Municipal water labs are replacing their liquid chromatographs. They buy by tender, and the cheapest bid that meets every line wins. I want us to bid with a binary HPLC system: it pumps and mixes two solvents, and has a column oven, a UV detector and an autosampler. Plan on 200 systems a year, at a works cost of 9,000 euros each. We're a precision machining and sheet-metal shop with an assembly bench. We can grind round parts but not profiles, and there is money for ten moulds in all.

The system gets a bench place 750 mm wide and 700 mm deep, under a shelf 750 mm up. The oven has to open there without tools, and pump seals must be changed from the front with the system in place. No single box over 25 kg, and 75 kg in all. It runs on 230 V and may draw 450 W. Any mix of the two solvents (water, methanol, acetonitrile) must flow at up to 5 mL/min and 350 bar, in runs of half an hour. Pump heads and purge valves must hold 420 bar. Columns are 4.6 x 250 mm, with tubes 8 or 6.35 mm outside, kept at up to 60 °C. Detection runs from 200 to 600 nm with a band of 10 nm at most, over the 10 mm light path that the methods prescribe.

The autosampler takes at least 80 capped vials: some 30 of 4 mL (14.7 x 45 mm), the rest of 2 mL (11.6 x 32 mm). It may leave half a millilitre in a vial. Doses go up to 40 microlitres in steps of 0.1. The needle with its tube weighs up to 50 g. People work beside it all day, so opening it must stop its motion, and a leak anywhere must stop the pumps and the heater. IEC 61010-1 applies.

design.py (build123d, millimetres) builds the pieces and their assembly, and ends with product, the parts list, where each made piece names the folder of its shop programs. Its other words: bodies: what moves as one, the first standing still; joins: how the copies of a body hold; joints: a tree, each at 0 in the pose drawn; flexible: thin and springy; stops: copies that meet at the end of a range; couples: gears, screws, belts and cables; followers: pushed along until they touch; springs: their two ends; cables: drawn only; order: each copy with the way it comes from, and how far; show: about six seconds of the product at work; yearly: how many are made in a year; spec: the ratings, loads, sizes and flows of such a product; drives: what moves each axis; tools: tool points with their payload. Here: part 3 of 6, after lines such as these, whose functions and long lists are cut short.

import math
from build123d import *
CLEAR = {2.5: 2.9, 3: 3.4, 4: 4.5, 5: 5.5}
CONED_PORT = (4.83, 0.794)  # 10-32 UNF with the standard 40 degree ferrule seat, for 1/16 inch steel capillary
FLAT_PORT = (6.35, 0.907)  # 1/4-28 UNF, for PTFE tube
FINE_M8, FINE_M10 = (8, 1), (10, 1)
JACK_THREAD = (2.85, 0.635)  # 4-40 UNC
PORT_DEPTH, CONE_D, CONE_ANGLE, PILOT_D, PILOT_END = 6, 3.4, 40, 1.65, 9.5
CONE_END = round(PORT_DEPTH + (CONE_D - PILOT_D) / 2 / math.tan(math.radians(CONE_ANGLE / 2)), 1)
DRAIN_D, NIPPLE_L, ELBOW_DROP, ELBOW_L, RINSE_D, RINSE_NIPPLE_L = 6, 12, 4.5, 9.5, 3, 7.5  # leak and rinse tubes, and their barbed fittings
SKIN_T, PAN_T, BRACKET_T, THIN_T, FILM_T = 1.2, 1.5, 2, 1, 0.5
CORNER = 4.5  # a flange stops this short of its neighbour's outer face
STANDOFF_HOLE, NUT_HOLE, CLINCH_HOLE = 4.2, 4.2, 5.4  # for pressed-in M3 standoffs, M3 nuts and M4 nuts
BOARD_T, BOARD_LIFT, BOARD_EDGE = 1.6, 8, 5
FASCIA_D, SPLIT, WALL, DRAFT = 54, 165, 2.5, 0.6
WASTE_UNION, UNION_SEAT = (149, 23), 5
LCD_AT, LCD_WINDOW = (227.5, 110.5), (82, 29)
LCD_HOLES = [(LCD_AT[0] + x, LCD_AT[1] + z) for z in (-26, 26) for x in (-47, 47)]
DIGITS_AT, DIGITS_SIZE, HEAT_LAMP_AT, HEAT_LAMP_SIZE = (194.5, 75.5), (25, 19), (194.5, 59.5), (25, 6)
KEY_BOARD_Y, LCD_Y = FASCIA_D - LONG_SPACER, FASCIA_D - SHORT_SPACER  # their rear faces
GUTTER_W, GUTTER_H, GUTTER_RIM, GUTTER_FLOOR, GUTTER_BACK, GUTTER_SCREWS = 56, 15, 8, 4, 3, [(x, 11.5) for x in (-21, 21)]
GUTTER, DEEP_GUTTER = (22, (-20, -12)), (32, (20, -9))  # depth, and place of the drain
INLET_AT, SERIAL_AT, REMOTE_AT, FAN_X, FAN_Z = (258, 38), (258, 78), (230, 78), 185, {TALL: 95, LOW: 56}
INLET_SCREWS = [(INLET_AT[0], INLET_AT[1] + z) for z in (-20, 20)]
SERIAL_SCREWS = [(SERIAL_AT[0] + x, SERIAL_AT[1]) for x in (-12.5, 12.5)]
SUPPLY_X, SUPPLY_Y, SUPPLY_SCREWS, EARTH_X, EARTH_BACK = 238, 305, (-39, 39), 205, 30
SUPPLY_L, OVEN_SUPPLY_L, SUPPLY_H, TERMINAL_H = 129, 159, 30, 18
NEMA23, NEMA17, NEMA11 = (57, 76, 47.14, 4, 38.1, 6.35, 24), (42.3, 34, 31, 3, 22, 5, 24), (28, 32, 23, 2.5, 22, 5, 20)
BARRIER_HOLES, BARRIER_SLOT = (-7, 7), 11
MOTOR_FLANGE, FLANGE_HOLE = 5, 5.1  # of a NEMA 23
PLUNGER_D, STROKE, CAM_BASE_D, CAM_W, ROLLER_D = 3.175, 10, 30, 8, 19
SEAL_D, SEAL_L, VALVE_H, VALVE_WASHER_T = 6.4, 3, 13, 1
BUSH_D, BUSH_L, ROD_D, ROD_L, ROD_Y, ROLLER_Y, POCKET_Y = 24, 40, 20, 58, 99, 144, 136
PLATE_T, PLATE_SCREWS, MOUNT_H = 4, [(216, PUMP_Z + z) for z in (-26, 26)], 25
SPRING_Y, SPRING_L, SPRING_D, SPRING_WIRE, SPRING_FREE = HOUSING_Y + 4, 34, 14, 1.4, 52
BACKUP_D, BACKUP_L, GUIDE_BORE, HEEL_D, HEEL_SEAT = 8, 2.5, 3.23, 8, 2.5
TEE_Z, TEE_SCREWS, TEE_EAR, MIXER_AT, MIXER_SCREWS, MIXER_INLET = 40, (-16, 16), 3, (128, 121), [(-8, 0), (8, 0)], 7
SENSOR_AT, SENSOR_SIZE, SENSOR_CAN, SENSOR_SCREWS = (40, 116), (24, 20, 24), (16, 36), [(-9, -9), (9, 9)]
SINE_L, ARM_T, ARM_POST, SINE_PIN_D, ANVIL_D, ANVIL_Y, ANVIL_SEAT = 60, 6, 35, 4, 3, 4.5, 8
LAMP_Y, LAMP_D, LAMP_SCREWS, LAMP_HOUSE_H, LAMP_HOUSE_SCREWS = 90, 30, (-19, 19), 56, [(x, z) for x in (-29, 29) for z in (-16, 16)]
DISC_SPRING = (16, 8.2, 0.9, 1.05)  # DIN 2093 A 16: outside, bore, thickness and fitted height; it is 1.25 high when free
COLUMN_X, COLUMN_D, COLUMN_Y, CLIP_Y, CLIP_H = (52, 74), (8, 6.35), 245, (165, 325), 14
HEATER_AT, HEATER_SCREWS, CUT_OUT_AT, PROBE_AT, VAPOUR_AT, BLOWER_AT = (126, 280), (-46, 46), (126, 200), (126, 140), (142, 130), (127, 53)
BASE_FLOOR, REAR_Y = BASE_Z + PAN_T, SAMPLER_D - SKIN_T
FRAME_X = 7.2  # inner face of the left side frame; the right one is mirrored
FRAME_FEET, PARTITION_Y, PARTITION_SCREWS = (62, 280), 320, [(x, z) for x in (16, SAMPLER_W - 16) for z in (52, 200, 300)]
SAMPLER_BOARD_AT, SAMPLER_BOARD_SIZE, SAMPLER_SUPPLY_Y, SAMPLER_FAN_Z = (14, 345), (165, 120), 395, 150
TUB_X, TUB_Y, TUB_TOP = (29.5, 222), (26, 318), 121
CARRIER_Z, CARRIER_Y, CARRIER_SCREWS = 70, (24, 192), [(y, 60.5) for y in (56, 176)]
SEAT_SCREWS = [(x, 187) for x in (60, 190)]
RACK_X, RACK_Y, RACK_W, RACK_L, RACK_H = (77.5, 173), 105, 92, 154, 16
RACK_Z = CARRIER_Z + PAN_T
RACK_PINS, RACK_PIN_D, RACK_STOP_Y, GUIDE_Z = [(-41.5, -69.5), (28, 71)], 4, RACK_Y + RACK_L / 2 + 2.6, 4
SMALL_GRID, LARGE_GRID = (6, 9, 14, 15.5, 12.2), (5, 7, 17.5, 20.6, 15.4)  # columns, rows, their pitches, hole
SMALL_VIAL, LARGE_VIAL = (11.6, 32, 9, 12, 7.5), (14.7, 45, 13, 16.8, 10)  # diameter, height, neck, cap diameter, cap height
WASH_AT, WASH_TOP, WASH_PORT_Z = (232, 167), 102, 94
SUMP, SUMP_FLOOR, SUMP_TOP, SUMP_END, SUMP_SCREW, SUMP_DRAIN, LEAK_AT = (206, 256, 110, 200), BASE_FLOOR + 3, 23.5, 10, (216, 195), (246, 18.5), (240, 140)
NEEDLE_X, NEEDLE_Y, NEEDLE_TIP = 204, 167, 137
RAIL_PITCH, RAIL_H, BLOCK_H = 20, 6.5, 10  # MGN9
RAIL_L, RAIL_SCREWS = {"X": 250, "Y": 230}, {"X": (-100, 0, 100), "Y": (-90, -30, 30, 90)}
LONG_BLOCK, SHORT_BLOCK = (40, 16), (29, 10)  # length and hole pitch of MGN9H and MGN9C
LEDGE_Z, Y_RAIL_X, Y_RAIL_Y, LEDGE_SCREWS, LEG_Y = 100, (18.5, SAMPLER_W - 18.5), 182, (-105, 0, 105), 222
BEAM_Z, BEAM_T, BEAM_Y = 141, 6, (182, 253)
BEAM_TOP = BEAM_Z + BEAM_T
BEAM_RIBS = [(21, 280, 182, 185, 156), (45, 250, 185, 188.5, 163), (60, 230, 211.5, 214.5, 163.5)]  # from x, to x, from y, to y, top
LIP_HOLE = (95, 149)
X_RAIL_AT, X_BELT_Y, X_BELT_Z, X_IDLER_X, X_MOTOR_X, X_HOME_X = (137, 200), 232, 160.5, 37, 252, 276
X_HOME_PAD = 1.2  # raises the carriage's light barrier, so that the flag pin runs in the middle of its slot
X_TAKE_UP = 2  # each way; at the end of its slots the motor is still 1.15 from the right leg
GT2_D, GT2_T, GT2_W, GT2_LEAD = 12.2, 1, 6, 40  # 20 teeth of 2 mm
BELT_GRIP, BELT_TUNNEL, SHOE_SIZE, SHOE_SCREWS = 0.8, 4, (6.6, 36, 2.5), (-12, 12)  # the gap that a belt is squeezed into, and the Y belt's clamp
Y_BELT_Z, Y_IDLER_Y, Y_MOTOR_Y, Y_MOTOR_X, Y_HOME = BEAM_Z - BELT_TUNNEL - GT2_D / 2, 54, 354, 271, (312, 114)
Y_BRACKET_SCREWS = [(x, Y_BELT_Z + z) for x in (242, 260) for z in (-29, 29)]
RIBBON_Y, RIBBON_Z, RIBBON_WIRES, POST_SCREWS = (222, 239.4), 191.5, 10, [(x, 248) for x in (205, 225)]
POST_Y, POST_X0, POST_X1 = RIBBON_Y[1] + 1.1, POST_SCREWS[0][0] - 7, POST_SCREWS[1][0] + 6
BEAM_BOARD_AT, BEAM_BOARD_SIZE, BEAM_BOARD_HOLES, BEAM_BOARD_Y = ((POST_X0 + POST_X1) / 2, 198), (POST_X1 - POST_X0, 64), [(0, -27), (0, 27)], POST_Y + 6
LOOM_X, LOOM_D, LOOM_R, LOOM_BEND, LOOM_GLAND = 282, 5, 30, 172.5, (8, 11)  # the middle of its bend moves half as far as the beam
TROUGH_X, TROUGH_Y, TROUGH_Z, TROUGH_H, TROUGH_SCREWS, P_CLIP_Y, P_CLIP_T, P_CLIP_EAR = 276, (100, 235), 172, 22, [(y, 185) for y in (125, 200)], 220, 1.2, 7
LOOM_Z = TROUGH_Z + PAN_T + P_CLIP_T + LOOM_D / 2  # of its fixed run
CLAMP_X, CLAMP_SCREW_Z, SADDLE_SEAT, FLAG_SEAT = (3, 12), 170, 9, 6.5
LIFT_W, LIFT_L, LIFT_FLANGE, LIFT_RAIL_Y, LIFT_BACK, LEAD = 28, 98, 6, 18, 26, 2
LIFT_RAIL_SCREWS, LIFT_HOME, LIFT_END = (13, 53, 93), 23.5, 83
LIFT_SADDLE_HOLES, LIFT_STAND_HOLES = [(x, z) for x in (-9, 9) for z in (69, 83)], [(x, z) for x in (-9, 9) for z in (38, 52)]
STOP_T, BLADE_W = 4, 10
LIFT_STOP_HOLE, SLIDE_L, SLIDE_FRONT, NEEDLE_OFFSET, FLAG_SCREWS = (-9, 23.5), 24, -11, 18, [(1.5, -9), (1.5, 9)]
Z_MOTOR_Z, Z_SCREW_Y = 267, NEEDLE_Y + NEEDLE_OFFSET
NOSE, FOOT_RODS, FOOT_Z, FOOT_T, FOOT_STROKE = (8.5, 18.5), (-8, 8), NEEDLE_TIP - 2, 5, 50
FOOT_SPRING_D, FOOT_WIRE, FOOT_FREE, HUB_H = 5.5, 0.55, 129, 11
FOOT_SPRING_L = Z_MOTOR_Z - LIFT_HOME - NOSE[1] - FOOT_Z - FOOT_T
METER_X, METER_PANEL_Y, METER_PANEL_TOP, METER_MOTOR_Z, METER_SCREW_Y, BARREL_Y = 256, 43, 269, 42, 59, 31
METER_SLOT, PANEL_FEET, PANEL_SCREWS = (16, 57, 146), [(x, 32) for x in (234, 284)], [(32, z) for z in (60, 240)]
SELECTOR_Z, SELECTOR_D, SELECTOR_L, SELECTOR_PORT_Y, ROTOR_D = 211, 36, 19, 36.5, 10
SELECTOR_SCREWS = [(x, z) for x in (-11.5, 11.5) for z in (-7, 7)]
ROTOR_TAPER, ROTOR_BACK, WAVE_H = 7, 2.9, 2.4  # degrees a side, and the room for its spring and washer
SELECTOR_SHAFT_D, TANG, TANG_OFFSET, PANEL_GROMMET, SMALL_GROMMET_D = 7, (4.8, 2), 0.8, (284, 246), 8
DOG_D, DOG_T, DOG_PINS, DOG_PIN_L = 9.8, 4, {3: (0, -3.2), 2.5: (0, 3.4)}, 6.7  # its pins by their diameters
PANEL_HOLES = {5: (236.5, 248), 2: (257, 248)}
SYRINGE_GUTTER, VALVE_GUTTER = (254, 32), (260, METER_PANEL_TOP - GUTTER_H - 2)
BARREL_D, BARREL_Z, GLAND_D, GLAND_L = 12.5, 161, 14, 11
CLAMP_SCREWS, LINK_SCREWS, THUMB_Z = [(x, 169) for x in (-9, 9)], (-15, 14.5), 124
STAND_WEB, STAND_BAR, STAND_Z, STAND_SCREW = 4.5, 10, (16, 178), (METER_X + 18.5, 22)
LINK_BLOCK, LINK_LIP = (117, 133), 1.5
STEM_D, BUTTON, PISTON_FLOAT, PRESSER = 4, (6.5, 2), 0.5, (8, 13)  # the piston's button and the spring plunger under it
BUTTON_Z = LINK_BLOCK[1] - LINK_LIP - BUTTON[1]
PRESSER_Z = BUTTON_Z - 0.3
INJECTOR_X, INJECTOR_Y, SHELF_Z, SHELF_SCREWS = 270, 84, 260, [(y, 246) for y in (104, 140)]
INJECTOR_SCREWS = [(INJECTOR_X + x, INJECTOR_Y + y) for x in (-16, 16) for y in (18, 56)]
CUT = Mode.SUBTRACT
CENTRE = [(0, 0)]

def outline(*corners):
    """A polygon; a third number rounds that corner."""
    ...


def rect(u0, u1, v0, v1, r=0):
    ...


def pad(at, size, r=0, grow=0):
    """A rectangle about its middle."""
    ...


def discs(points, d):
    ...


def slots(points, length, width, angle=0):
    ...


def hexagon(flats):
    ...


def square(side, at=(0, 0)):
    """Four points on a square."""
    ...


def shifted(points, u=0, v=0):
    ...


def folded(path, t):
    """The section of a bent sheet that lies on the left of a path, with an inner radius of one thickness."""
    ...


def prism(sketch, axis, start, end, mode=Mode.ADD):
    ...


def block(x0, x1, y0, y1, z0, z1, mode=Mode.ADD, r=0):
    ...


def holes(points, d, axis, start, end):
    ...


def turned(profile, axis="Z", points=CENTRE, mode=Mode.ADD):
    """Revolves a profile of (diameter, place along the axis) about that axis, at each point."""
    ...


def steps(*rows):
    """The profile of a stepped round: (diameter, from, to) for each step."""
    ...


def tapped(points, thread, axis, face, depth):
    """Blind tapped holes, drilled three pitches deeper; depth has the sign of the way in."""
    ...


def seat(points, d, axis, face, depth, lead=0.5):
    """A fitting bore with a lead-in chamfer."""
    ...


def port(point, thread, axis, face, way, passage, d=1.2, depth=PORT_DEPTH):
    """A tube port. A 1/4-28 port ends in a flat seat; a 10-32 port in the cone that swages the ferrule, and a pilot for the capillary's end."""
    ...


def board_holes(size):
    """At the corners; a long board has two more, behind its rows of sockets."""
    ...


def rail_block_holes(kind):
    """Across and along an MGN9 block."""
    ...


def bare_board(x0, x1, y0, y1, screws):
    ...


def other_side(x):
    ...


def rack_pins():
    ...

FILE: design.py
def make_rack_seat():
    """A rack is pushed back to its stop and drops on two pointed pins, which take it one way round only; the notches in its lip give room for a finger at the handles."""
    top, lip = 84, ("Y", CARRIER_Y[0], CARRIER_Y[0] + PAN_T)
    with BuildPart() as p:
        prism(folded([(CARRIER_Y[0], top), (CARRIER_Y[0], CARRIER_Z), (CARRIER_Y[1], CARRIER_Z)], PAN_T), "X", TUB_X[0] + 2, TUB_X[1] - 2)
        for x in RACK_X:
            prism(outline((x - 22, top), (x + 22, top), (x + 17, top - 4), (x + 17, top - 8.5, 1), (x - 17, top - 8.5, 1), (x - 17, top - 4)), *lip, CUT)
        prism(slots([(x + s * 32, top - 6) for x in RACK_X for s in (-1, 1)], 10, 1.6), *lip, CUT)
        holes(SEAT_SCREWS, CLEAR[3], "Z", CARRIER_Z, RACK_Z)
        holes(rack_pins(), RACK_PIN_D, "Z", CARRIER_Z, RACK_Z)
        holes([(x, RACK_STOP_Y) for x in RACK_X], STANDOFF_HOLE, "Z", CARRIER_Z, RACK_Z)
    return p.part


def make_rack_floor():
    """Origin under the rack's middle; its front is bent up as the handle."""
    w, front = RACK_W / 2, -RACK_L / 2 - 1
    with BuildPart() as p:
        prism(folded([(front, 24), (front, 0), (RACK_L / 2, 0)], THIN_T), "X", -w, w)
        for s in (-1, 1):
            prism(outline((s * w, 6), (s * 17, 6, 1), (s * 17, 9), (s * 24, 14), (s * 24, 21), (s * 22, 24), (s * w, 24)), "Y", front, front + THIN_T, CUT)
        holes(RACK_PINS, RACK_PIN_D + 0.5, "Z", 0, THIN_T)
    return p.part


def grid_point(grid, column, row):
    columns, rows, pitch_x, pitch_y, _ = grid
    return ((column - (columns - 1) / 2) * pitch_x, (row - (rows - 1) / 2) * pitch_y)


def grid_points(grid):
    return [grid_point(grid, column, row) for column in range(grid[0]) for row in range(grid[1])]


def rack_deck(grid):
    end = RACK_L / 2 - 1
    with BuildPart() as p:
        prism(folded([(end, THIN_T), (end, RACK_H), (-end, RACK_H), (-end, THIN_T)], THIN_T), "X", -RACK_W / 2, RACK_W / 2)
        holes(grid_points(grid), grid[4], "Z", RACK_H - THIN_T, RACK_H)
    return p.part


def make_small_deck():
    return rack_deck(SMALL_GRID)


def make_large_deck():
    return rack_deck(LARGE_GRID)


def rack_guide(grid, vial_size):
    """Lies between the deck's skirts and holds each vial's foot, so that it stands upright."""
    end = RACK_L / 2 - 1 - THIN_T
    with BuildPart() as p:
        block(-RACK_W / 2, RACK_W / 2, -end, end, GUIDE_Z, GUIDE_Z + THIN_T, r=1)
        holes(grid_points(grid), vial_size[0] + 0.3, "Z", GUIDE_Z, GUIDE_Z + THIN_T)
    return p.part


def make_small_guide():
    return rack_guide(SMALL_GRID, SMALL_VIAL)


def make_large_guide():
    return rack_guide(LARGE_GRID, LARGE_VIAL)


def make_wash_well():
    """The needle is rinsed in it; the side port is its overflow."""
    top, drain = WASH_TOP - SUMP_TOP, WASH_PORT_Z - SUMP_TOP
    with BuildPart() as p:
        turned([(0, 0), (18, 0), (18, top - 0.5), (17, top), (6, top), (4, top - 1), (4, top - 30), (0, top - 30)])
        tapped(CENTRE, 4, "Z", 0, 12)
        port((0, drain), FLAT_PORT, "Y", 9, -1, 9, 2)
    return p.part


# ================================================================ gantry
def make_rail_ledge():
    """Origin under the middle of a Y rail, as the left one stands."""
    wall = FRAME_X - Y_RAIL_X[0]
    with BuildPart() as p:
        prism(folded([(10, 0), (wall, 0), (wall, -20)], BRACKET_T), "Y", -RAIL_L["Y"] / 2, RAIL_L["Y"] / 2)
        holes([(0, y) for y in RAIL_SCREWS["Y"]], NUT_HOLE, "Z", -BRACKET_T, 0)
        holes([(y, -12) for y in LEDGE_SCREWS], NUT_HOLE, "X", wall, wall + BRACKET_T)
    return p.part


def make_beam_leg():
    """Stands on a Y block. The two ends of the belt's upper run slide into the tunnel and are pressed into its teeth by a shoe; the lower run passes through the hole."""
    h = BEAM_Z - LEDGE_Z - BLOCK_H
    bed = h - BELT_TUNNEL
    with BuildPart() as p:
        block(-10.2, 10.2, -20, 20, 0, h)
        block(-3.5, 3.5, -20, 20, bed, h, CUT)
        prism(slots([(0, y) for y in range(-17, 18, 2)], 6.9, 1.2), "Z", bed - 0.7, bed, CUT)  # GT2 pitch
        holes(rail_block_holes(LONG_BLOCK), CLEAR[3], "Z", 0, h)
        holes([(0, bed - GT2_D - GT2_T / 2)], 9, "Y", -20, 20)
        holes([(0, Y_HOME[1] - LEDGE_Z - BLOCK_H)], 2.98, "Y", 8, 20)
    return p.part


def make_belt_shoe():
    """Two set screws in the beam press it on the Y belt."""
    with BuildPart() as p:
        prism(pad((0, 0), SHOE_SIZE[:2], 1), "Z", 0, SHOE_SIZE[2])
    return p.part


def shoe_screws():
    return [(Y_RAIL_X[1], LEG_Y + y) for y in SHOE_SCREWS]


def leg_screws():
    return [q for x in Y_RAIL_X for q in shifted(rail_block_holes(LONG_BLOCK), x, LEG_Y)]


def make_beam():
    """In the autosampler's own x and y; z = 0 is its underside."""
    left, right, (front, back), floor = Y_RAIL_X[0] - 10.2, Y_RAIL_X[1] + 10.2, BEAM_Y, ("Z", 0, BEAM_T)
    lip = BEAM_RIBS[0]
    with BuildPart() as p:
        prism(outline((lip[0], front), (lip[1], front), (lip[1], 204, 6.5), (right, 204), (right, back, 3), (left, back, 3), (left, 192), (lip[0], 192, 6.5)), *floor)
        for x0, x1, y0, y1, top in BEAM_RIBS:
            block(x0, x1, y0, y1, BEAM_T, top - BEAM_Z)
        block(X_HOME_X - 4, lip[1], X_RAIL_AT[1] - 10, X_RAIL_AT[1] + 10, BEAM_T, BEAM_T + X_HOME_PAD)
        prism(rect(62, 188, 222, 245, 7), *floor, CUT)
        holes([(LIP_HOLE[0], LIP_HOLE[1] - BEAM_Z)], 2, "Y", front, lip[3])
        holes(leg_screws(), CLEAR[3], *floor)
        holes([(X_RAIL_AT[0] + x, X_RAIL_AT[1]) for x in RAIL_SCREWS["X"]] + [(X_IDLER_X, X_BELT_Y)] + POST_SCREWS + shoe_screws(), 3, *floor)
        holes([(X_HOME_X, X_RAIL_AT[1] + y) for y in BARRIER_HOLES], 3, "Z", 0, BEAM_T + X_HOME_PAD)
        prism(slots([(X_MOTOR_X, X_BELT_Y)], NEMA17[4] + 0.4 + 2 * X_TAKE_UP, NEMA17[4] + 0.4), *floor, CUT)  # the slots tension the belt
        prism(slots(square(NEMA17[2], (X_MOTOR_X, X_BELT_Y)), CLEAR[3] + 2 * X_TAKE_UP, CLEAR[3]), *floor, CUT)
    return p.part


def make_saddle():
    """Origin on the X block's top. It carries the needle lift and grips the belt."""
    z0, w = BEAM_TOP + BLOCK_H, LIFT_W / 2
    tab, belt, over = Z_SCREW_Y + LIFT_BACK - X_RAIL_AT[1], X_BELT_Y - GT2_D / 2 - GT2_T - X_RAIL_AT[1], BEAM_RIBS[2][4] + 1.5 - z0
    with BuildPart() as p:
        prism(outline((-10.5, 0), (10.5, 0), (10.5, over), (belt - 7, over), (belt - 7, 0), (belt, 0), (belt, 16), (tab + 6, 16), (tab + 6, 47), (tab, 47), (tab, 11.5), (0, 11.5), (0, SADDLE_SEAT), (-10.5, SADDLE_SEAT)), "X", -w, w)
        block(-w, CLAMP_X[0], belt - 7, belt, 0, over, CUT)
        turned(steps((CLEAR[3], 0, SADDLE_SEAT), (6, SADDLE_SEAT, 11.5)), "Z", [(v, u) for u, v in rail_block_holes(LONG_BLOCK)], CUT)
        holes([(x, Z_MOTOR_Z - z - z0) for x, z in LIFT_SADDLE_HOLES], CLEAR[3], "Y", tab, tab + 6)
        tapped([(sum(CLAMP_X) / 2, CLAMP_SCREW_Z - z0)], 3, "Y", belt, -5.5)
        holes([(0, BEAM_TOP + X_HOME_PAD + BARRIER_SLOT - z0)], 2.98, "X", w - FLAG_SEAT, w)
    return p.part


def make_belt_clamp():
    """Origin where its screw meets the saddle."""
    w, belt = (CLAMP_X[1] - CLAMP_X[0]) / 2, X_BELT_Z - CLAMP_SCREW_Z
    with BuildPart() as p:
        prism(outline((0, 3.5), (4, 3.5), (4, belt - 3.5), (BELT_GRIP, belt - 3.5), (BELT_GRIP, belt + 3.5), (0, belt + 3.5)), "X", -w, w)
        holes(CENTRE, CLEAR[3], "Y", 0, 4)
    return p.part


def make_lift_column():
    w, side = LIFT_W / 2, (LIFT_RAIL_Y + LIFT_BACK) / 2
    with BuildPart() as p:
        prism(outline((-w, 0), (LIFT_BACK, 0), (LIFT_BACK, LIFT_L), (LIFT_RAIL_Y, LIFT_L), (LIFT_RAIL_Y, LIFT_FLANGE), (-w, LIFT_FLANGE)), "X", -w, w)
        seat(CENTRE, NEMA11[4] + 0.05, "Z", 0, 3)
        holes(CENTRE, 14, "Z", 0, LIFT_FLANGE)
        holes(square(NEMA11[2]), CLEAR[2.5], "Z", 0, LIFT_FLANGE)
        turned(steps((CLEAR[3], LIFT_RAIL_Y, LIFT_BACK - 3.5), (6, LIFT_BACK - 3.5, LIFT_BACK)), "Y", [(0, z) for z in LIFT_RAIL_SCREWS], CUT)
        holes(LIFT_SADDLE_HOLES + LIFT_STAND_HOLES + [LIFT_STOP_HOLE], 3, "Y", LIFT_RAIL_Y, LIFT_BACK)
        tapped([(side, at + z) for at in (LIFT_HOME, LIFT_END) for z in BARRIER_HOLES], 3, "X", -w, 6)
    return p.part


def lift_slide():
    """Origin on the lead screw, at the middle of the rail block."""
    back, end = LIFT_RAIL_Y - BLOCK_H, SLIDE_L / 2
    block(-12, 12, SLIDE_FRONT, back, -end, end)
    turned(steps((FINE_M8[0], -end, 9 - end), (7, 9 - end, end)), mode=CUT)
    turned(steps((6, SLIDE_FRONT, back - 13), (CLEAR[3], back - 13, back)), "Y", rail_block_holes(SHORT_BLOCK), CUT)
    tapped(FLAG_SCREWS, 3, "X", -12, 6)


def make_needle_slide():
    with BuildPart() as p:
        lift_slide()
        block(-12, 12, -NEEDLE_OFFSET - 4.5, SLIDE_FRONT + 5, *NOSE)
        holes([(0, -NEEDLE_OFFSET)], 5, "Z", *NOSE)
        holes([(x, -NEEDLE_OFFSET) for x in FOOT_RODS], 3.1, "Z", *NOSE)
    return p.part


def make_meter_slide():
    with BuildPart() as p:
        lift_slide()
        block(-4.3, 4.3, SLIDE_FRONT, SLIDE_FRONT + 5, -20, 19)
        holes([(0, z) for z in LINK_SCREWS], 3, "Y", SLIDE_FRONT, SLIDE_FRONT + 5)
    return p.part


def make_sine_slide():
    """Carries the anvil that pushes the sine arm's pin."""
    with BuildPart() as p:
        lift_slide()
        holes([(ANVIL_Y, 0)], ANVIL_D - 0.02, "X", 12 - ANVIL_SEAT, 12)
    return p.part


def make_home_flag():
    """As it sits on a slide's +x side. Its blade is narrow, so that on the needle lift it passes under the injection valve's gutter and shelf."""
    blade = LIFT_W / 2 + BARRIER_SLOT - THIN_T / 2
    with BuildPart() as p:
        prism(folded([(12, -3), (12, 7), (blade, 7), (blade, 16)][::-1], THIN_T), "Z", -BLADE_W / 2, BLADE_W / 2)
        prism(rect(-3, 4.5, -SLIDE_L / 2, SLIDE_L / 2, 1), "X", 12, 12 + THIN_T)
        holes(FLAG_SCREWS, CLEAR[3], "X", 12, 12 + THIN_T)
    return p.part


def make_vial_foot():
    """Comes down with the needle, rests on the cap and holds the vial in its rack while the needle is drawn out; it also hides the point."""
    with BuildPart() as p:
        block(-10.75, 10.75, -4, 4, 0, FOOT_T, r=2)
        holes(CENTRE, 2, "Z", 0, FOOT_T)
        holes([(x, 0) for x in FOOT_RODS], 3.1, "Z", 0, FOOT_T)
    return p.part


def make_foot_spring():
    """The pair presses with 10 N at rest and 22 N at the end of the stroke."""
    with BuildPart() as p:
        turned([(FOOT_SPRING_D - 2 * FOOT_WIRE, 0), (FOOT_SPRING_D, 0), (FOOT_SPRING_D, FOOT_SPRING_L), (FOOT_SPRING_D - 2 * FOOT_WIRE, FOOT_SPRING_L)])
    return p.part


def clip_screws():
    return [(Z_SCREW_Y + (LIFT_RAIL_Y + LIFT_BACK) / 2, Z_MOTOR_Z - LIFT_END + z) for z in BARRIER_HOLES]


def make_ribbon_clip():
    """Holds the ribbon's moving end on the carriage's right side."""
    front, middle, wall = Z_SCREW_Y + LIFT_RAIL_Y + 0.5, RIBBON_Z + RIBBON_WIRES - 1, ("X", 0, PAN_T)
    with BuildPart() as p:
        prism(rect(front, RIBBON_Y[0] + 6, Z_MOTOR_Z - LIFT_END - 11, middle + RIBBON_WIRES + 5, 2), *wall)
        holes(clip_screws(), CLEAR[3], *wall)
        prism(slots([(RIBBON_Y[0], middle)], 2 * RIBBON_WIRES + 2, 2.4, 90), *wall, CUT)
    return p.part


def on_beam_board(points):
    return [(BEAM_BOARD_AT[0] - u, BEAM_BOARD_AT[1] + v) for u, v in points]


def make_ribbon_post():
    """The fixed run of the carriage's ribbon is taped to its front. Its back carries the beam's board, and its arm the gland that grips the gantry's loom."""
    tape, gland, face = RIBBON_Z + 2 * RIBBON_WIRES - 2, LOOM_Z + 2 * LOOM_R, ("Y", POST_Y, POST_Y + PAN_T)
    with BuildPart() as p:
        prism(folded([(POST_Y, RIBBON_Z), (POST_Y, BEAM_TOP), (BEAM_Y[1], BEAM_TOP)], PAN_T), "X", POST_X0, POST_X1)
        prism(outline((POST_X1, RIBBON_Z), (POST_X1, gland - 10, 8), (LOOM_X + 9, gland - 10, 3), (LOOM_X + 9, gland + 10, 3), (POST_X0, gland + 10, 3), (POST_X0, tape, 2), (152, tape, 1), (152, tape + 10, 1), (142, tape + 10, 1),
                      (142, RIBBON_Z, 2)), *face)
        holes([(LOOM_X, gland)], LOOM_GLAND[0] + 0.2, *face)
        holes(on_beam_board(BEAM_BOARD_HOLES), STANDOFF_HOLE, *face)
        holes(POST_SCREWS, CLEAR[3], "Z", BEAM_TOP, BEAM_TOP + PAN_T)
    return p.part


def make_beam_board():
    w, h = BEAM_BOARD_SIZE
    return bare_board(-w / 2, w / 2, -h / 2, h / 2, BEAM_BOARD_HOLES)


def make_loom_trough():
    """The gantry's loom rolls down into it, and is clamped at its rear end."""
    wall, top = other_side(FRAME_X), TROUGH_Z + TROUGH_H
    with BuildPart() as p:
        prism(folded([(TROUGH_X, top), (TROUGH_X, TROUGH_Z), (wall, TROUGH_Z), (wall, top)], PAN_T), "Y", *TROUGH_Y)
        holes(TROUGH_SCREWS, NUT_HOLE, "X", wall - PAN_T, wall)
        holes([(LOOM_X + P_CLIP_EAR, P_CLIP_Y)], NUT_HOLE, "Z", TROUGH_Z, TROUGH_Z + PAN_T)
    return p.part


def make_y_motor_bracket():
    """Screwed to the back of the partition."""
    back, wall = PARTITION_Y + PAN_T, ("X", Y_MOTOR_X, Y_MOTOR_X + BRACKET_T)
    with BuildPart() as p:
        prism(folded([(234, back), (Y_MOTOR_X + BRACKET_T, back), (Y_MOTOR_X + BRACKET_T, Y_MOTOR_Y + 24)], BRACKET_T), "Z", Y_BELT_Z - 35, Y_BELT_Z + 35)
        holes(Y_BRACKET_SCREWS, CLEAR[3], "Y", back, back + BRACKET_T)
        prism(slots([(Y_MOTOR_Y, Y_BELT_Z)], NEMA17[4] + 2.4, NEMA17[4] + 0.4), *wall, CUT)
        prism(slots(square(NEMA17[2], (Y_MOTOR_Y, Y_BELT_Z)), CLEAR[3] + 2, CLEAR[3]), *wall, CUT)
    return p.part

# ================================================================ metering pump and valves
def make_syringe_panel():
    left, right, front = TUB_X[1], other_side(FRAME_X), CARRIER_Y[0]
    back, (slot_w, slot_0, slot_1) = METER_PANEL_Y + PAN_T, METER_SLOT
    face = ("Y", METER_PANEL_Y, back)
    with BuildPart() as p:
        prism(folded([(right, front), (right, back), (left, back), (left, front)], PAN_T), "Z", BASE_FLOOR + CORNER, METER_PANEL_TOP)
        prism(folded([(front, BASE_FLOOR), (back, BASE_FLOOR), (back, METER_PANEL_TOP)], PAN_T), "X", left + CORNER, right - CORNER)
        prism(pad((METER_X, (slot_0 + slot_1) / 2), (slot_w, slot_1 - slot_0), 6), *face, CUT)
        holes([(METER_X, SELECTOR_Z)], DOG_D + 0.6, *face)
        holes(shifted(SELECTOR_SCREWS, METER_X, SELECTOR_Z), CLEAR[3], *face)
        holes(shifted(CLAMP_SCREWS, METER_X) + [STAND_SCREW], CLEAR[3], *face)
        holes([PANEL_GROMMET], SMALL_GROMMET_D, *face)
        for d, at in PANEL_HOLES.items():
            holes([at], d, *face)
        holes(shifted(GUTTER_SCREWS, *SYRINGE_GUTTER) + shifted(GUTTER_SCREWS, *VALVE_GUTTER), NUT_HOLE, *face)
        holes([(SYRINGE_GUTTER[0] + GUTTER[1][0], SYRINGE_GUTTER[1] - ELBOW_DROP)], DRAIN_D + 2, *face)
        holes(PANEL_FEET, NUT_HOLE, "Z", BASE_FLOOR, BASE_FLOOR + PAN_T)
        holes(PANEL_SCREWS, NUT_HOLE, "X", right - PAN_T, right)
    return p.part


def make_lift_stand():
    """Ties the metering pump's lift to its syringe.

    The barrel clamp's screws go through the panel into its head. The lift's column lies in the corner of its web and rear flange, which are cut in one set-up with the head's face.
    """
    (bottom, top), front, side, column = STAND_Z, METER_PANEL_Y + PAN_T, METER_X + LIFT_W / 2, METER_SCREW_Y + LIFT_BACK
    bar, left, screws = front + STAND_BAR, METER_X - LIFT_W / 2, shifted(LIFT_STAND_HOLES, METER_X, METER_MOTOR_Z)
    low, high, nut = screws[0][1] - 8, screws[1][1] + 8, SYRINGE_GUTTER[1] + GUTTER_SCREWS[1][1]
    with BuildPart() as p:
        prism(outline((front, nut), (bar, nut), (bar, low - 20, 7), (column, low, 7), (column + 6, low), (column + 6, high), (column, high, 7), (bar, high + 34, 7), (bar, top), (front, top)), "X", side, side + STAND_WEB)
        block(left, side, front, bar, METER_SLOT[2] + 3, top)
        block(left, side, column, column + 6, low, high)
        block(STAND_SCREW[0] - 3.5, STAND_SCREW[0] + 3.5, front, bar, bottom, nut + 10)
        prism(pad((front, nut), (10, 11), 3.5), "X", side, side + 10, CUT)  # clears the gutter's nut
        holes(screws, CLEAR[3], "Y", column, column + 6)
        holes(shifted(CLAMP_SCREWS, METER_X) + [STAND_SCREW], 3, "Y", front, bar)
    return p.part


def make_lift_stop():
    """A rubber buffer beside the rail."""
    with BuildPart() as p:
        block(-4.4, 4.4, -14, 18.5, 0, STOP_T, r=1)
        holes(CENTRE, CLEAR[3], "Z", 0, STOP_T)
    return p.part


def make_plunger_link():
    """Origin on the slide's front, at its middle.

    The piston floats in it by 0.5 all round, and so follows its barrel. The thumb screw holds a spring plunger, which keeps the piston's button on the lip with 10 N, twice the seal's drag: there is no backlash.
    """
    reach, middle = METER_SCREW_Y + SLIDE_FRONT - BARREL_Y, METER_MOTOR_Z + LIFT_END
    bottom, top, shoulder = [z - middle for z in (*LINK_BLOCK, PRESSER_Z)]
    with BuildPart() as p:
        prism(rect(-7, 7, -20, 19, 4), "Y", -3, 0)
        block(-7, 7, -reach - 8, -3, bottom, top)
        holes([(0, z) for z in LINK_SCREWS], CLEAR[3], "Y", -3, 0)
        turned(steps((PRESSER[0] + 0.1, bottom, shoulder), (BUTTON[0] + 2 * PISTON_FLOAT, shoulder, top - LINK_LIP), (STEM_D + 2 * PISTON_FLOAT, top - LINK_LIP, top)), "Z", [(0, -reach)], CUT)
        holes([(0, THUMB_Z - middle)], 3, "Y", -reach - 8, -reach)
    return p.part


def make_barrel():
    """z = 0 is its lower shoulder; the stud on top is a 1/4-28 UNF fitting."""
    neck = SELECTOR_Z - SELECTOR_D / 2 - BARREL_Z
    stud, core, end = FLAT_PORT[0], 5.1, 2.5 - GLAND_L
    with BuildPart() as p:
        turned([(SEAL_D, end), (8.6, end), (8.6, end + 2.5), (FINE_M10[0], end + 3.2), (FINE_M10[0], -2), (8.6, -2), (8.6, 0), (BARREL_D, 0), (BARREL_D, neck - 2.5), (BARREL_D - 2, neck - 1.5), (core, neck - 1.5),
                (core, neck), (stud, neck), (stud, neck + 3), (core, neck + 3.6), (core, neck + PORT_DEPTH), (1, neck + PORT_DEPTH), (1, neck - 4), (3.3, neck - 4), (3.3, end + SEAL_L), (SEAL_D, end + SEAL_L)])
    return p.part


def make_gland():
    """Screws onto the barrel and backs the seal; z = 0 is its top."""
    with BuildPart() as p:
        turned([(3.3, -GLAND_L), (GLAND_D - 2, -GLAND_L), (GLAND_D, 1 - GLAND_L), (GLAND_D, 0), (FINE_M10[0], 0), (FINE_M10[0], 4 - GLAND_L), (9, 4 - GLAND_L), (9, 2.5 - GLAND_L), (3.3, 2.5 - GLAND_L)])
    return p.part


def make_barrel_clamp():
    """Origin on the barrel's axis; its fork steadies the gland."""
    back = METER_PANEL_Y - BARREL_Y
    with BuildPart() as p:
        block(-13, 13, back - 4, back, -6, 13)
        block(-13, 13, -3, back - 4, -6, 0)
        prism(slots([(0, -10)], 20 + GLAND_D + 0.1, GLAND_D + 0.1, 90), "Z", -6, 0, CUT)
        holes(shifted(CLAMP_SCREWS, 0, -BARREL_Z), CLEAR[3], "Y", back - 4, back)
    return p.part


def plug_d(z):
    """The selector's taper."""
    return round(ROTOR_D + 2 * (SELECTOR_L - z) * math.tan(math.radians(ROTOR_TAPER)), 3)


def make_selector_body():
    """z = 0 lies on the panel. The barrel's port (-y) meets the rotor's ring groove; the three others lie in a plane behind it."""
    r = SELECTOR_D / 2
    with BuildPart() as p:
        turned([(plug_d(0), 0), (SELECTOR_D, 0), (SELECTOR_D, SELECTOR_L - 1), (SELECTOR_D - 2, SELECTOR_L), (ROTOR_D, SELECTOR_L)])
        for side in (-1, 1):
            port((0, METER_PANEL_Y - SELECTOR_PORT_Y), FLAT_PORT, "X", side * r, -side, r)
        port((0, METER_PANEL_Y - SELECTOR_PORT_Y), FLAT_PORT, "Y", r, -1, r)
        port((0, METER_PANEL_Y - BARREL_Y), FLAT_PORT, "Y", -r, 1, r)
        holes(SELECTOR_SCREWS, CLEAR[3], "Z", 0, SELECTOR_L)
    return p.part


def make_selector_rotor():
    """A taper plug. A wave spring holds it in with 40 N, 0.5 MPa on the cone, through wear and change of temperature; it turns with 0.16 to 0.3 N m.

    A ring groove and one slot join the barrel to the port that the slot faces. The holes for the dog's pins are blind and unlike, so the plug goes on one way only.
    """
    ring, ports, front = METER_PANEL_Y - BARREL_Y, METER_PANEL_Y - SELECTOR_PORT_Y, SELECTOR_L - 0.3
    root, cone = round(plug_d(ring) - 1.2, 1), lambda z: (plug_d(z), z)
    with BuildPart() as p:
        turned([(0, ROTOR_BACK), cone(ROTOR_BACK), cone(ring - 0.6), (root, ring - 0.6), (root, ring + 0.6), cone(ring + 0.6), cone(front), (0, front)])
        prism(slots([(0, (ring + ports - 0.4) / 2)], ring - ports + 0.8, 1.2, 90), "X", -root / 2, -SELECTOR_D, CUT)
        for d, at in DOG_PINS.items():
            holes([at], d, "Z", ROTOR_BACK, ROTOR_BACK + DOG_PIN_L + 0.3)
    return p.part


def make_selector_dog():
    """Takes the motor's tang, steel on steel, and drives the plug by two long pins: 0.24 N m press the PTFE with 2.2 MPa. z = 0 lies on the panel."""
    face = ROTOR_BACK - 0.2
    with BuildPart() as p:
        prism(discs(CENTRE, DOG_D), "Z", face - DOG_T, face)
        for d, at in DOG_PINS.items():
            prism(discs([at], d - 0.06), "Z", face, face + DOG_PIN_L)
        prism(slots([(0, TANG_OFFSET)], sum(TANG) + 0.2, TANG[1] + 0.1), "Z", face - DOG_T, face, CUT)
    return p.part


def make_valve_shelf():
    """Carries the injection valve."""
    wall = other_side(FRAME_X)
    with BuildPart() as p:
        prism(folded([(wall, SHELF_Z - 22), (wall, SHELF_Z), (INJECTOR_X - 21, SHELF_Z)], BRACKET_T), "Y", INJECTOR_Y + 11, INJECTOR_Y + 64)
        holes(SHELF_SCREWS, NUT_HOLE, "X", wall - BRACKET_T, wall)
        holes(INJECTOR_SCREWS, CLEAR[3], "Z", SHELF_Z - BRACKET_T, SHELF_Z)
    return p.part


def make_sampler_board():
    return bare_board(0, SAMPLER_BOARD_SIZE[0], 0, SAMPLER_BOARD_SIZE[1], board_holes(SAMPLER_BOARD_SIZE))


# ================================================================ bought parts
def round_part(profile, bore=0):
    with BuildPart() as p:
        turned(profile)
        if bore:
            holes(CENTRE, bore, "Z", -400, 400)
    return p.part


def ring(bore, d, length, start=0):
    return round_part(steps((d, start, start + length)), bore)


def box_part(x, y, z):
    with BuildPart() as p:
        block(-x / 2, x / 2, -y / 2, y / 2, 0, z)
    return p.part


def shank(d, length):
    return [(0, -length), (0.77 * d, -length), (d, 0.12 * d - length), (d, 0)]


def pan_screw(d, length):
    head, high = {3: (5.6, 2.4), 4: (8, 3.1)}[d]
    with BuildPart() as p:
        turned(shank(d, length) + [(head, 0), (head, 0.45 * high), (0.58 * head, high), (0, high)])
        for size in ((0.45 * head, 0.7), (0.7, 0.45 * head)):
            prism(pad((0, 0), size), "Z", 0.4 * high, high, CUT)
    return p.part


def cap_screw(d, length):
    head, key = {2.5: (4.5, 2), 3: (5.5, 2.5), 4: (7, 3), 5: (8.5, 4)}[d]
    with BuildPart() as p:
        turned(shank(d, length) + [(head, 0), (head, 0.9 * d), (head - 0.17 * d, d), (0, d)])
        prism(hexagon(key), "Z", 0.45 * d, d, CUT)
    return p.part


def set_screw(d, length):
    with BuildPart() as p:
        turned(shank(d, length) + [(0, 0)])
        prism(hexagon(d / 2), "Z", -0.5 * d, 0, CUT)
    return p.part


def dowel(d, length):
    return round_part([(0, 0), (0.8 * d, 0), (d, 0.1 * d), (d, length - 0.1 * d), (0.8 * d, length), (0, length)])


def magnet(d, high):
    return round_part([(0, 0), (d - 0.3, 0), (d, 0.2), (d, high - 0.2), (d - 0.3, high), (0, high)])


def hex_part(flats, start, end, bore=0, stud=None):
    """A nut, or with stud = (diameter, from, to) a fitting or spacer."""
    with BuildPart() as p:
        prism(hexagon(flats), "Z", start, end)
        if stud:
            turned(steps(stud))
        if bore:
            holes(CENTRE, bore, "Z", -50, 50)
    return p.part


def spacer(length, stud=True):
    with BuildPart() as p:
        add(hex_part(5.5, 0, length, stud=(3, -5.5, 0) if stud else None))
        holes(CENTRE, 3, "Z", length - 8 if stud else 0, length)
    return p.part


def rubber_foot(height):
    return round_part([(3.2, 0), (22, 0), (19, -height, 1), (7, -height), (7, -2), (3.2, -2)])


def grommet(d):
    return round_part([(d - 3, -2), (d + 3, -2), (d + 3, 0), (d, 0), (d, PAN_T), (d + 3, PAN_T), (d + 3, PAN_T + 2), (d - 3, PAN_T + 2)])


def fan(side, deep, square_side, screw):
    """Its holes are plain, for through screws and nuts."""
    with BuildPart() as p:
        block(-side / 2, side / 2, -side / 2, side / 2, 0, deep, r=4)
        holes(CENTRE, side - 3, "Z", 0, deep)
        turned(steps((0.42 * side, 0, deep - 1)))
        for angle in range(0, 180, 45):
            extrude(Rot(0, 0, angle) * pad((0, 0), (side - 2, 3)), 2)
        holes(square(square_side), CLEAR[screw], "Z", 0, deep)
    return p.part


def fan_guard():
    with BuildPart() as p:
        for d in (16, 29, 42, 55):
            turned([(d - 1.6, 0), (d + 1.6, 0), (d + 1.6, 1.5), (d - 1.6, 1.5)])
        for angle in (45, 135):
            extrude(Rot(0, 0, angle) * pad((0, 0), (66, 1.6)), 1.5)
        prism(discs(square(50), 8), "Z", 0, 1.5)
        holes(square(50), CLEAR[4], "Z", 0, 1.5)
    return p.part


def mains_inlet():
    """IEC 60320 C14 with fuse drawer and switch."""
    with BuildPart() as p:
        prism(pad((0, 0), (54, 48), 5), "Z", 0, 3)
        prism(pad((0, 0), (47, 27), 2), "Z", -24, 0)
        prism(outline((-21, -8), (3, -8), (3, 3), (-2, 8), (-16, 8), (-21, 3)), "Z", -13, 3, CUT)
        for at in ((-16, -2), (-9, 2), (-2, -2)):
            prism(pad(at, (2, 4)), "Z", -13, 1)
        block(11, 22, -8, 8, 3, 6, r=1)
        holes(shifted(INLET_SCREWS, -INLET_AT[0], -INLET_AT[1]), CLEAR[3], "Z", 0, 3)
    return p.part


def serial_socket():
    """DE-9, shell E."""
    with BuildPart() as p:
        prism(pad((0, 0), (31, 12.5), 1), "Z", 0, 1)
        prism(outline((-8.5, 4, 2), (8.5, 4, 2), (7, -4, 2), (-7, -4, 2)), "Z", 1, 7)
        prism(pad((0, 0), (19.3, 10.7), 2), "Z", -8, 0)
        holes(shifted(SERIAL_SCREWS, -SERIAL_AT[0], -SERIAL_AT[1]), 3.1, "Z", 0, 1)
    return p.part


def jack_post():
    """Takes a serial plug's thumb screw."""
    with BuildPart() as p:
        add(hex_part(4.75, 0, 4.8, stud=(JACK_THREAD[0], -6.4, 0)))
        holes(CENTRE, JACK_THREAD[0], "Z", 1, 4.8)
    return p.part


def remote_socket():
    """z = 0 lies on the inside of the wall."""
    with BuildPart() as p:
        turned(steps((9, -14, 0), (6, 0, 5.5)))
        holes(CENTRE, 3.6, "Z", -9, 5.5)
    return p.part


def nipple(size, flats, barb, length):
    """A barbed tube fitting; z = 0 is the face of its port."""
    with BuildPart() as p:
        prism(hexagon(flats), "Z", 0, length / 3)
        turned([(0, -size), (size, -size), (size, 0), (0.8 * barb, 0), (0.8 * barb, 0.6 * length), (barb, 0.6 * length), (0.75 * barb, length), (0, length)])
        holes(CENTRE, 0.6 * barb, "Z", -size, length)
    return p.part


def drain_elbow():
    """Its barb swivels; it is drawn along +y."""
    with BuildPart() as p:
        prism(hexagon(7), "Z", 0, ELBOW_DROP + 3)
        turned(steps((5, -GUTTER_FLOOR, 0)))
        turned([(0, 0), (4, 0), (4, 5.5), (5, 5.5), (3.8, ELBOW_L), (0, ELBOW_L)], "Y", [(0, ELBOW_DROP)])
        holes(CENTRE, 3, "Z", -GUTTER_FLOOR, ELBOW_DROP + 2)
        holes([(0, ELBOW_DROP)], 2.8, "Y", 0, ELBOW_L)
    return p.part


def disc_spring():
    """As fitted: its inner rim lies on z = 0."""
    d, bore, t, high = DISC_SPRING
    return round_part([(bore, 0), (d, high - t), (d, high), (bore, t)])


def wave_spring():
    folds = [(11.2 + 2.8 * (k % 2), (WAVE_H + 0.05) * k / 4 - 0.2) for k in range(5)]
    with BuildPart() as p:
        for (d0, z0), (d1, z1) in zip(folds, folds[1:]):
            turned([(d0, z0), (d1, z1), (d1, z1 + 0.15), (d0, z0 + 0.15)])
    return p.part


def supply(width, length, high):
    """An enclosed supply with its terminals on the step at +y."""
    with BuildPart() as p:
        block(-width / 2, width / 2, -length / 2, length / 2, 0, high)
        block(-width / 2, width / 2, length / 2 - 14, length / 2, TERMINAL_H, high, CUT)
        prism(slots([(x, y) for x in range(-24, 25, 8) for y in (-32, 8)], 30, 3, 90), "Z", high - 1, high, CUT)
        holes([(0, y) for y in SUPPLY_SCREWS], 3, "Z", 0, 6)
    return p.part


def ring_lug():
    with BuildPart() as p:
        prism(discs(CENTRE, 8), "Z", 0, 0.8)
        block(-2, 2, 0, 9, 0, 0.8)
        block(-2, 2, 9, 15, 0, 4)
        holes(CENTRE, 4.3, "Z", 0, 1)
    return p.part


def p_clip():
    """Along y, with the cable's axis over the origin."""
    r = LOOM_D / 2 + P_CLIP_T
    with BuildPart() as p:
        prism(discs([(0, r)], 2 * r), "Y", -4.5, 4.5)
        block(0, P_CLIP_EAR + 4, -4.5, 4.5, 0, 2 * P_CLIP_T)
        holes([(0, r)], LOOM_D, "Y", -4.5, 4.5)
        holes([(P_CLIP_EAR, 0)], CLEAR[3], "Z", 0, 2 * P_CLIP_T)
    return p.part


def lcd():
    """In the fascia's coordinates, about the display's middle."""
    with BuildPart() as p:
        prism(pad((0, 0), (100, 59)), "Y", LCD_Y - BOARD_T, LCD_Y)
        prism(pad((0, 0), (92, 40)), "Y", WALL + 0.3, LCD_Y - BOARD_T)
        prism(pad((0, 0), LCD_WINDOW, 1), "Y", 0.4, WALL + 0.3)
        prism(pad((0, -22), (26, 5)), "Y", LCD_Y, LCD_Y + 6)
        holes(shifted(LCD_HOLES, -LCD_AT[0], -LCD_AT[1]), 3.2, "Y", 0, LCD_Y)
    return p.part


def digits():
    with BuildPart() as p:
        add(box_part(*DIGITS_SIZE, 7))
        for x in (-6.3, 6.3):
            prism(slots([(x, y) for y in (-6.4, 0, 6.4)], 5.6, 1.2), "Z", 6.7, 7, CUT)
            prism(slots([(x + u, y) for u in (-3.6, 3.6) for y in (-3.2, 3.2)], 5.2, 1.2, 90), "Z", 6.7, 7, CUT)
    return p.part


def stepper(size):
    """The stator; z = 0 is its face."""
    side, length, square_side, screw, pilot, shaft, _ = size
    w, c = side / 2, side / 14
    with BuildPart() as p:
        prism(outline(*[q for s in (1, -1) for q in ((s * w, s * (c - w)), (s * w, s * (w - c)), (s * (w - c), s * w), (s * (c - w), s * w))]), "Z", -length, 0)
        turned(steps((pilot, 0, 1.8)))
        turned(steps((0.55 * side + 0.2, 5 - length, -5), (shaft + 0.1, -5, 2)), mode=CUT)
        holes(square(square_side), screw, "Z", -5.5, 0)
        block(-6, 6, w, w + 4, -length, 6 - length)  # keyed socket
    return p.part


def flanged_stepper(size):
    """A NEMA 23 has plain holes in its flange, and behind it room at each corner for a screw's head."""
    with BuildPart() as p:
        add(stepper(size))
        for corner in square(size[2] + 8):
            prism(pad(corner, (17, 17), 4), "Z", -size[1], -MOTOR_FLANGE, CUT)
        holes(square(size[2]), FLANGE_HOLE, "Z", -MOTOR_FLANGE, 0)
    return p.part


def rotor(size, length=None):
    """With its flatted shaft, or with a lead screw of that length."""
    with BuildPart() as p:
        turned(steps((0.55 * size[0], 5.1 - size[1], -5.1), (size[5], -5.1, length or size[6])))
        if not length:
            block(size[5] / 2 - 0.5, 9, -9, 9, 5, size[6], CUT)
    return p.part


def light_barrier():
    with BuildPart() as p:
        block(-10, 10, -3.5, 3.5, 0, 3)
        block(-3.5, 3.5, -3.5, 3.5, 3, BARRIER_SLOT + 6)
        block(-3.5, 3.5, 3.5, 13, BARRIER_SLOT - 6, BARRIER_SLOT + 6)
        block(-3.5, 3.5, 3.5, 13, BARRIER_SLOT - 2.8, BARRIER_SLOT + 2.8, CUT)
        holes([(x, 0) for x in BARRIER_HOLES], 3.2, "Z", 0, 3)
    return p.part


def pulley(d, flange, hub, bore, width, hub_length, screw=3):
    """z = 0 is the hub's end; the set screw lies along +x."""
    z = hub_length
    with BuildPart() as p:
        turned([(bore, 0), (hub, 0), (hub, z), (flange, z), (flange, z + 1), (d, z + 1), (d, z + 1 + width), (flange, z + 1 + width), (flange, z + 2 + width), (bore, z + 2 + width)])
        holes([(0, z / 2)], screw, "X", 0, hub)
    return p.part


def belt(d0, d1, centres, t, width):
    """From a wheel at the origin to one at +x."""
    with BuildPart() as p:
        for grow, mode in ((t, Mode.ADD), (0, CUT)):
            r0, r1 = d0 / 2 + grow, d1 / 2 + grow
            sin = (r0 - r1) / centres
            cos = math.sqrt(1 - sin * sin)
            with BuildSketch():
                with BuildLine():
                    ThreePointArc((r0 * sin, r0 * cos), (-r0, 0), (r0 * sin, -r0 * cos))
                    Line((r0 * sin, -r0 * cos), (centres + r1 * sin, -r1 * cos))
                    ThreePointArc((centres + r1 * sin, -r1 * cos), (centres + r1, 0), (centres + r1 * sin, r1 * cos))
                    Line((centres + r1 * sin, r1 * cos), (r0 * sin, r0 * cos))
                make_face()
            extrude(amount=width / 2, both=True, mode=mode)
    return p.part


def rail_section(grow=0):
    w, top = 4.5 + grow, RAIL_H + grow
    return outline(*[(s * u, v) for s in (1, -1) for u, v in [(w, 0), (w, 3.2), (w - 0.9, 4.1), (w, 5), (w, top)][::s]])


def rail(length, from_below=None):
    """MGN9, along y; from_below lists the tapped holes of one that is screwed from behind."""
    with BuildPart() as p:
        prism(rail_section(), "Y", -length / 2, length / 2)
        if from_below:
            holes([(0, y) for y in from_below], 3, "Z", 0, RAIL_H)
        else:
            turned(steps((3.5, 0, 3), (6, 3, RAIL_H)), "Z", [(0, y) for y in range(5 - length // 2, length // 2, RAIL_PITCH)], CUT)
    return p.part


def rail_block(kind):
    with BuildPart() as p:
        block(-10, 10, -kind[0] / 2, kind[0] / 2, 2, BLOCK_H)
        prism(rail_section(0.04), "Y", -kind[0], kind[0], CUT)
        holes(rail_block_holes(kind), 3, "Z", BLOCK_H - 4, BLOCK_H)
    return p.part


def ferrule(thread):
    """The nose of a fitting, from its thread's end down to its port's seat."""
    if thread == CONED_PORT:
        return [(CONE_D, 2 - PORT_DEPTH), (CONE_D, -PORT_DEPTH), ((CONE_D + 3 * PILOT_D) / 4, -(PORT_DEPTH + 3 * CONE_END) / 4), (0, -(PORT_DEPTH + 3 * CONE_END) / 4)]
    return [(3.5, 2 - PORT_DEPTH), (3.5, -PORT_DEPTH), (0, -PORT_DEPTH)]


def tube_fitting(thread, flats, head):
    """z = 0 is the face of its port."""
    with BuildPart() as p:
        prism(hexagon(flats), "Z", 1, 1 + head)
        turned([(0, 1), (thread[0], 1), (thread[0], 2 - PORT_DEPTH), *ferrule(thread)])
        holes(CENTRE, 1.6 if thread == CONED_PORT else 2.1, "Z", -PILOT_END, 1 + head)
    return p.part


def check_valve(thread):
    with BuildPart() as p:
        prism(hexagon(10), "Z", 1, VALVE_H)
        turned(steps((6.5, -PORT_DEPTH, 1.5 - PORT_DEPTH), (FINE_M8[0], 1.5 - PORT_DEPTH, 1)))
        port((0, 0), thread, "Z", VALVE_H, -1, VALVE_H + PORT_DEPTH, 1)
    return p.part


def lip_seal():
    """z = 0 faces the liquid. Its lips are drawn free, and are squeezed by 15 % between plunger and bore."""
    return round_part([(3.25, SEAL_L), (3.25, 1.6), (2.9, 0.3), (3.1, 0), (3.8, 0), (4.1, 2), (5.5, 2), (5.8, 0), (6.5, 0), (6.7, 0.3), (SEAL_D - 0.05, 1.6), (SEAL_D - 0.05, SEAL_L)])


def plunger():
    """z = 0 is the push rod's face. Only its domed heel touches the rod, with 0.3 of play all round, so it lines itself up in its own guides."""
    flange = SPRING_Y + SPRING_L - ROD_Y
    return round_part([(0, -66), (PLUNGER_D, -66), (PLUNGER_D, -31), (7, -31), (7, flange), (16, flange), (16, -0.5), (HEEL_D, -0.5), (HEEL_D, HEEL_SEAT, 2.9), (0, HEEL_SEAT)])


def rubber_mount():
    return round_part([(0, MOUNT_H + 6), (4, MOUNT_H + 6), (4, MOUNT_H), (16, MOUNT_H), (16, 0), (4, 0), (4, 8), (0, 8)])


def manifold(size, screws, ports):
    """A bought block that lies on the bulkhead at y = 0; screws: its tapped holes; ports: (point, axis, face, way, thread)."""
    with BuildPart() as p:
        block(-size[0] / 2, size[0] / 2, -size[1], 0, -size[2] / 2, size[2] / 2, r=1.5)
        for at in screws:
            holes([at], 3, "Y", -7.5, 0)
        for point, axis, face, way, thread in ports:
            port(point, thread, axis, face, way, PILOT_END + 1 if thread == CONED_PORT else PORT_DEPTH + 2)
    return p.part


TEE_PORTS = [((x, -12), "Z", -8, 1, FLAT_PORT) for x in (-6, 6)] + [((0, 2), "Y", -20, 1, FLAT_PORT)]
MIXER_PORTS = [((0, 0), "Y", -22, 1, CONED_PORT), ((MIXER_INLET, -11), "Z", -8, 1, CONED_PORT), ((-MIXER_INLET, -11), "Z", 8, -1, CONED_PORT)]
SENSOR_PORTS = [((0, -SENSOR_SIZE[1] / 2), "Z", SENSOR_SIZE[2] / 2, -1, CONED_PORT), ((0, 0), "Y", -SENSOR_SIZE[1], 1, CONED_PORT)]


def inlet_tee():
    """It is screwed on from the front, by its ears."""
    with BuildPart() as p:
        add(manifold((24, 20, 16), [], TEE_PORTS))
        prism(slots(CENTRE, TEE_SCREWS[1] - TEE_SCREWS[0] + 8, 8), "Y", -TEE_EAR, 0)
        holes([(x, 0) for x in TEE_SCREWS], CLEAR[3], "Y", -TEE_EAR, 0)
    return p.part


def pressure_sensor():
    """The flow passes through its block, in front of the bulkhead and over the drip tray; only the dry can of its gauge goes through the wall."""
    with BuildPart() as p:
        add(manifold(SENSOR_SIZE, SENSOR_SCREWS, SENSOR_PORTS))
        holes([SENSOR_PORTS[0][0]], 1.2, "Z", -0.6, SENSOR_SIZE[2] / 2)
        turned(steps((SENSOR_CAN[0], 0, SENSOR_CAN[1])), "Y")
    return p.part


def bulkhead_union():
    """Bored through: the tube passes the wall unbroken and is flanged outside it. z = 0 lies on the outside of the wall; it is drawn with the plug that a bottle's line replaces."""
    return round_part([(2, -9), (6, -9), (6, 0), (10, 0), (10, 4), (6, 4), (6, 6), (9, 6), (9, 11, 1), (0, 11), (0, UNION_SEAT), (2, UNION_SEAT)])


def deuterium_lamp():
    """z = 0 lies on the lamp house."""
    with BuildPart() as p:
        turned([(0, -44), (27, -44, 8), (27, -14), (LAMP_D, -14), (LAMP_D, 0), (46, 0), (46, 3), (14, 3), (14, 8), (0, 8)])
        holes([(x, 0) for x in LAMP_SCREWS], CLEAR[3], "Z", 0, 3)
    return p.part


def heater():
    with BuildPart() as p:
        block(-20, 20, -52, 52, 0, 3)
        block(-20, 20, -38, 38, 3, 8)
        for k in range(7):
            block(6.4 * k - 20, 6.4 * k - 18.4, -38, 38, 8, 42)
        holes([(0, y) for y in HEATER_SCREWS], CLEAR[3], "Z", 0, 3)
    return p.part


def lug_sensor(d, high):
    """A small sensor with one fixing ear."""
    with BuildPart() as p:
        prism(slots([(0, 5 + d / 4)], 18 + d / 2, 8, 90), "Z", 0, 1)
        prism(discs([(0, 5 + d / 2)], d), "Z", 0, high)
        holes(CENTRE, CLEAR[3], "Z", 0, 1)
    return p.part


def column_clip(d):
    with BuildPart() as p:
        prism(outline((-7, 0), (7, 0), (7, CLIP_H + 3), (-7, CLIP_H + 3)), "Y", -5, 5)
        holes([(0, CLIP_H)], d, "Y", -5, 5)
        block(0.3 - d / 2, d / 2 - 0.3, -5, 5, CLIP_H, CLIP_H + 3, CUT)
        turned(steps((CLEAR[3], 0, 3), (5.7, 3, CLIP_H + 3)), mode=CUT)
    return p.part


def column():
    with BuildPart() as p:
        turned(steps((COLUMN_D[0], -125, 125)))
        for s in (-1, 1):
            prism(hexagon(12), "Z", s * 110, s * 128)
            prism(hexagon(8), "Z", s * 128, s * 136)
    return p.part


def vial(size):
    d, high, neck = size[:3]
    return round_part([(0, 0), (d, 0, 0.8), (d, high - 10), (neck, high - 8), (neck, high), (neck - 2.4, high), (neck - 2.4, high - 8.5), (d - 2, high - 10.5), (d - 2, 1), (0, 1)])

def vial_cap(size):
    """z = 0 lies on the vial's rim; the septum is left open where the needle pierces it"""
    neck, d, high = size[2:]
    return round_part([(5, 0), (neck, 0), (neck, 2.5 - high), (d, 2.5 - high), (d, 2.5, 0.8), (5, 2.5)])


def needle():
    """z = 0 is the shoulder of its hub, which has a hexagon and a 10-32 port. The part that never enters a vial is sleeved against buckling."""
    length = Z_MOTOR_Z - LIFT_HOME - NOSE[0] - NEEDLE_TIP
    with BuildPart() as p:
        turned([(0.3, -length), (0.9, 1.5 - length), (0.9, FOOT_STROKE - length), (1.6, FOOT_STROKE + 1 - length), (1.6, -8), (5, -8), (5, 0), (0.3, 0)])
        prism(Rot(0, 0, 90) * hexagon(7), "Z", 0, HUB_H)
        port((0, 0), CONED_PORT, "Z", HUB_H, -1, HUB_H, 0.3)
    return p.part


def foot_rod():
    """z = 0 is its lower end."""
    length = Z_MOTOR_Z - LIFT_HOME - NOSE[0] - FOOT_Z - 0.5
    return round_part([(0, 0), (2.4, 0), (3, 0.3), (3, length), (6, length), (6, length + 3), (0, length + 3)])


def thumb_screw():
    return round_part([(0, -5.5), (3, -5.5), (3, 0), (10, 0), (10, 3.5, 1), (5, 3.5), (5, 2.5), (0, 2.5)])


def metering_piston():
    """z = 0 is the underside of its button."""
    stem = BARREL_Z - GLAND_L - 2 - BUTTON_Z
    return round_part(steps((BUTTON[0], 0, BUTTON[1]), (STEM_D, BUTTON[1], stem), (PLUNGER_D, stem, stem + 39)))


def spring_plunger():
    """z = 0 is its mouth; the ball is drawn pressed in."""
    (d, length), ball = PRESSER, BUTTON_Z - PRESSER_Z
    return round_part([(0, -length), (d - 1, -length), (d, 0.5 - length), (d, 0), (3, 0), (1, ball), (0, ball)])


def selector_motor():
    with BuildPart() as p:
        prism(pad((0, 0), (30, 25), 4), "Z", -7, 0)
        turned(steps((25, -48, -7)))
        block(-5, 5, 11, 16, -15, -8)  # index sensor of the output shaft
        holes(SELECTOR_SCREWS, 3, "Z", -7, 0)
        holes(CENTRE, SELECTOR_SHAFT_D + 0.1, "Z", -14, 0)
    return p.part


def selector_shaft():
    with BuildPart() as p:
        turned(steps((SELECTOR_SHAFT_D, -13.9, 0.1)))
        prism(pad((0, TANG_OFFSET), TANG), "Z", 0.1, DOG_T)
    return p.part


INJECTOR_PORTS = [(10 * math.cos(math.radians(a)), 10 * math.sin(math.radians(a))) for a in range(0, 360, 60)]
INJECTOR_H = 46
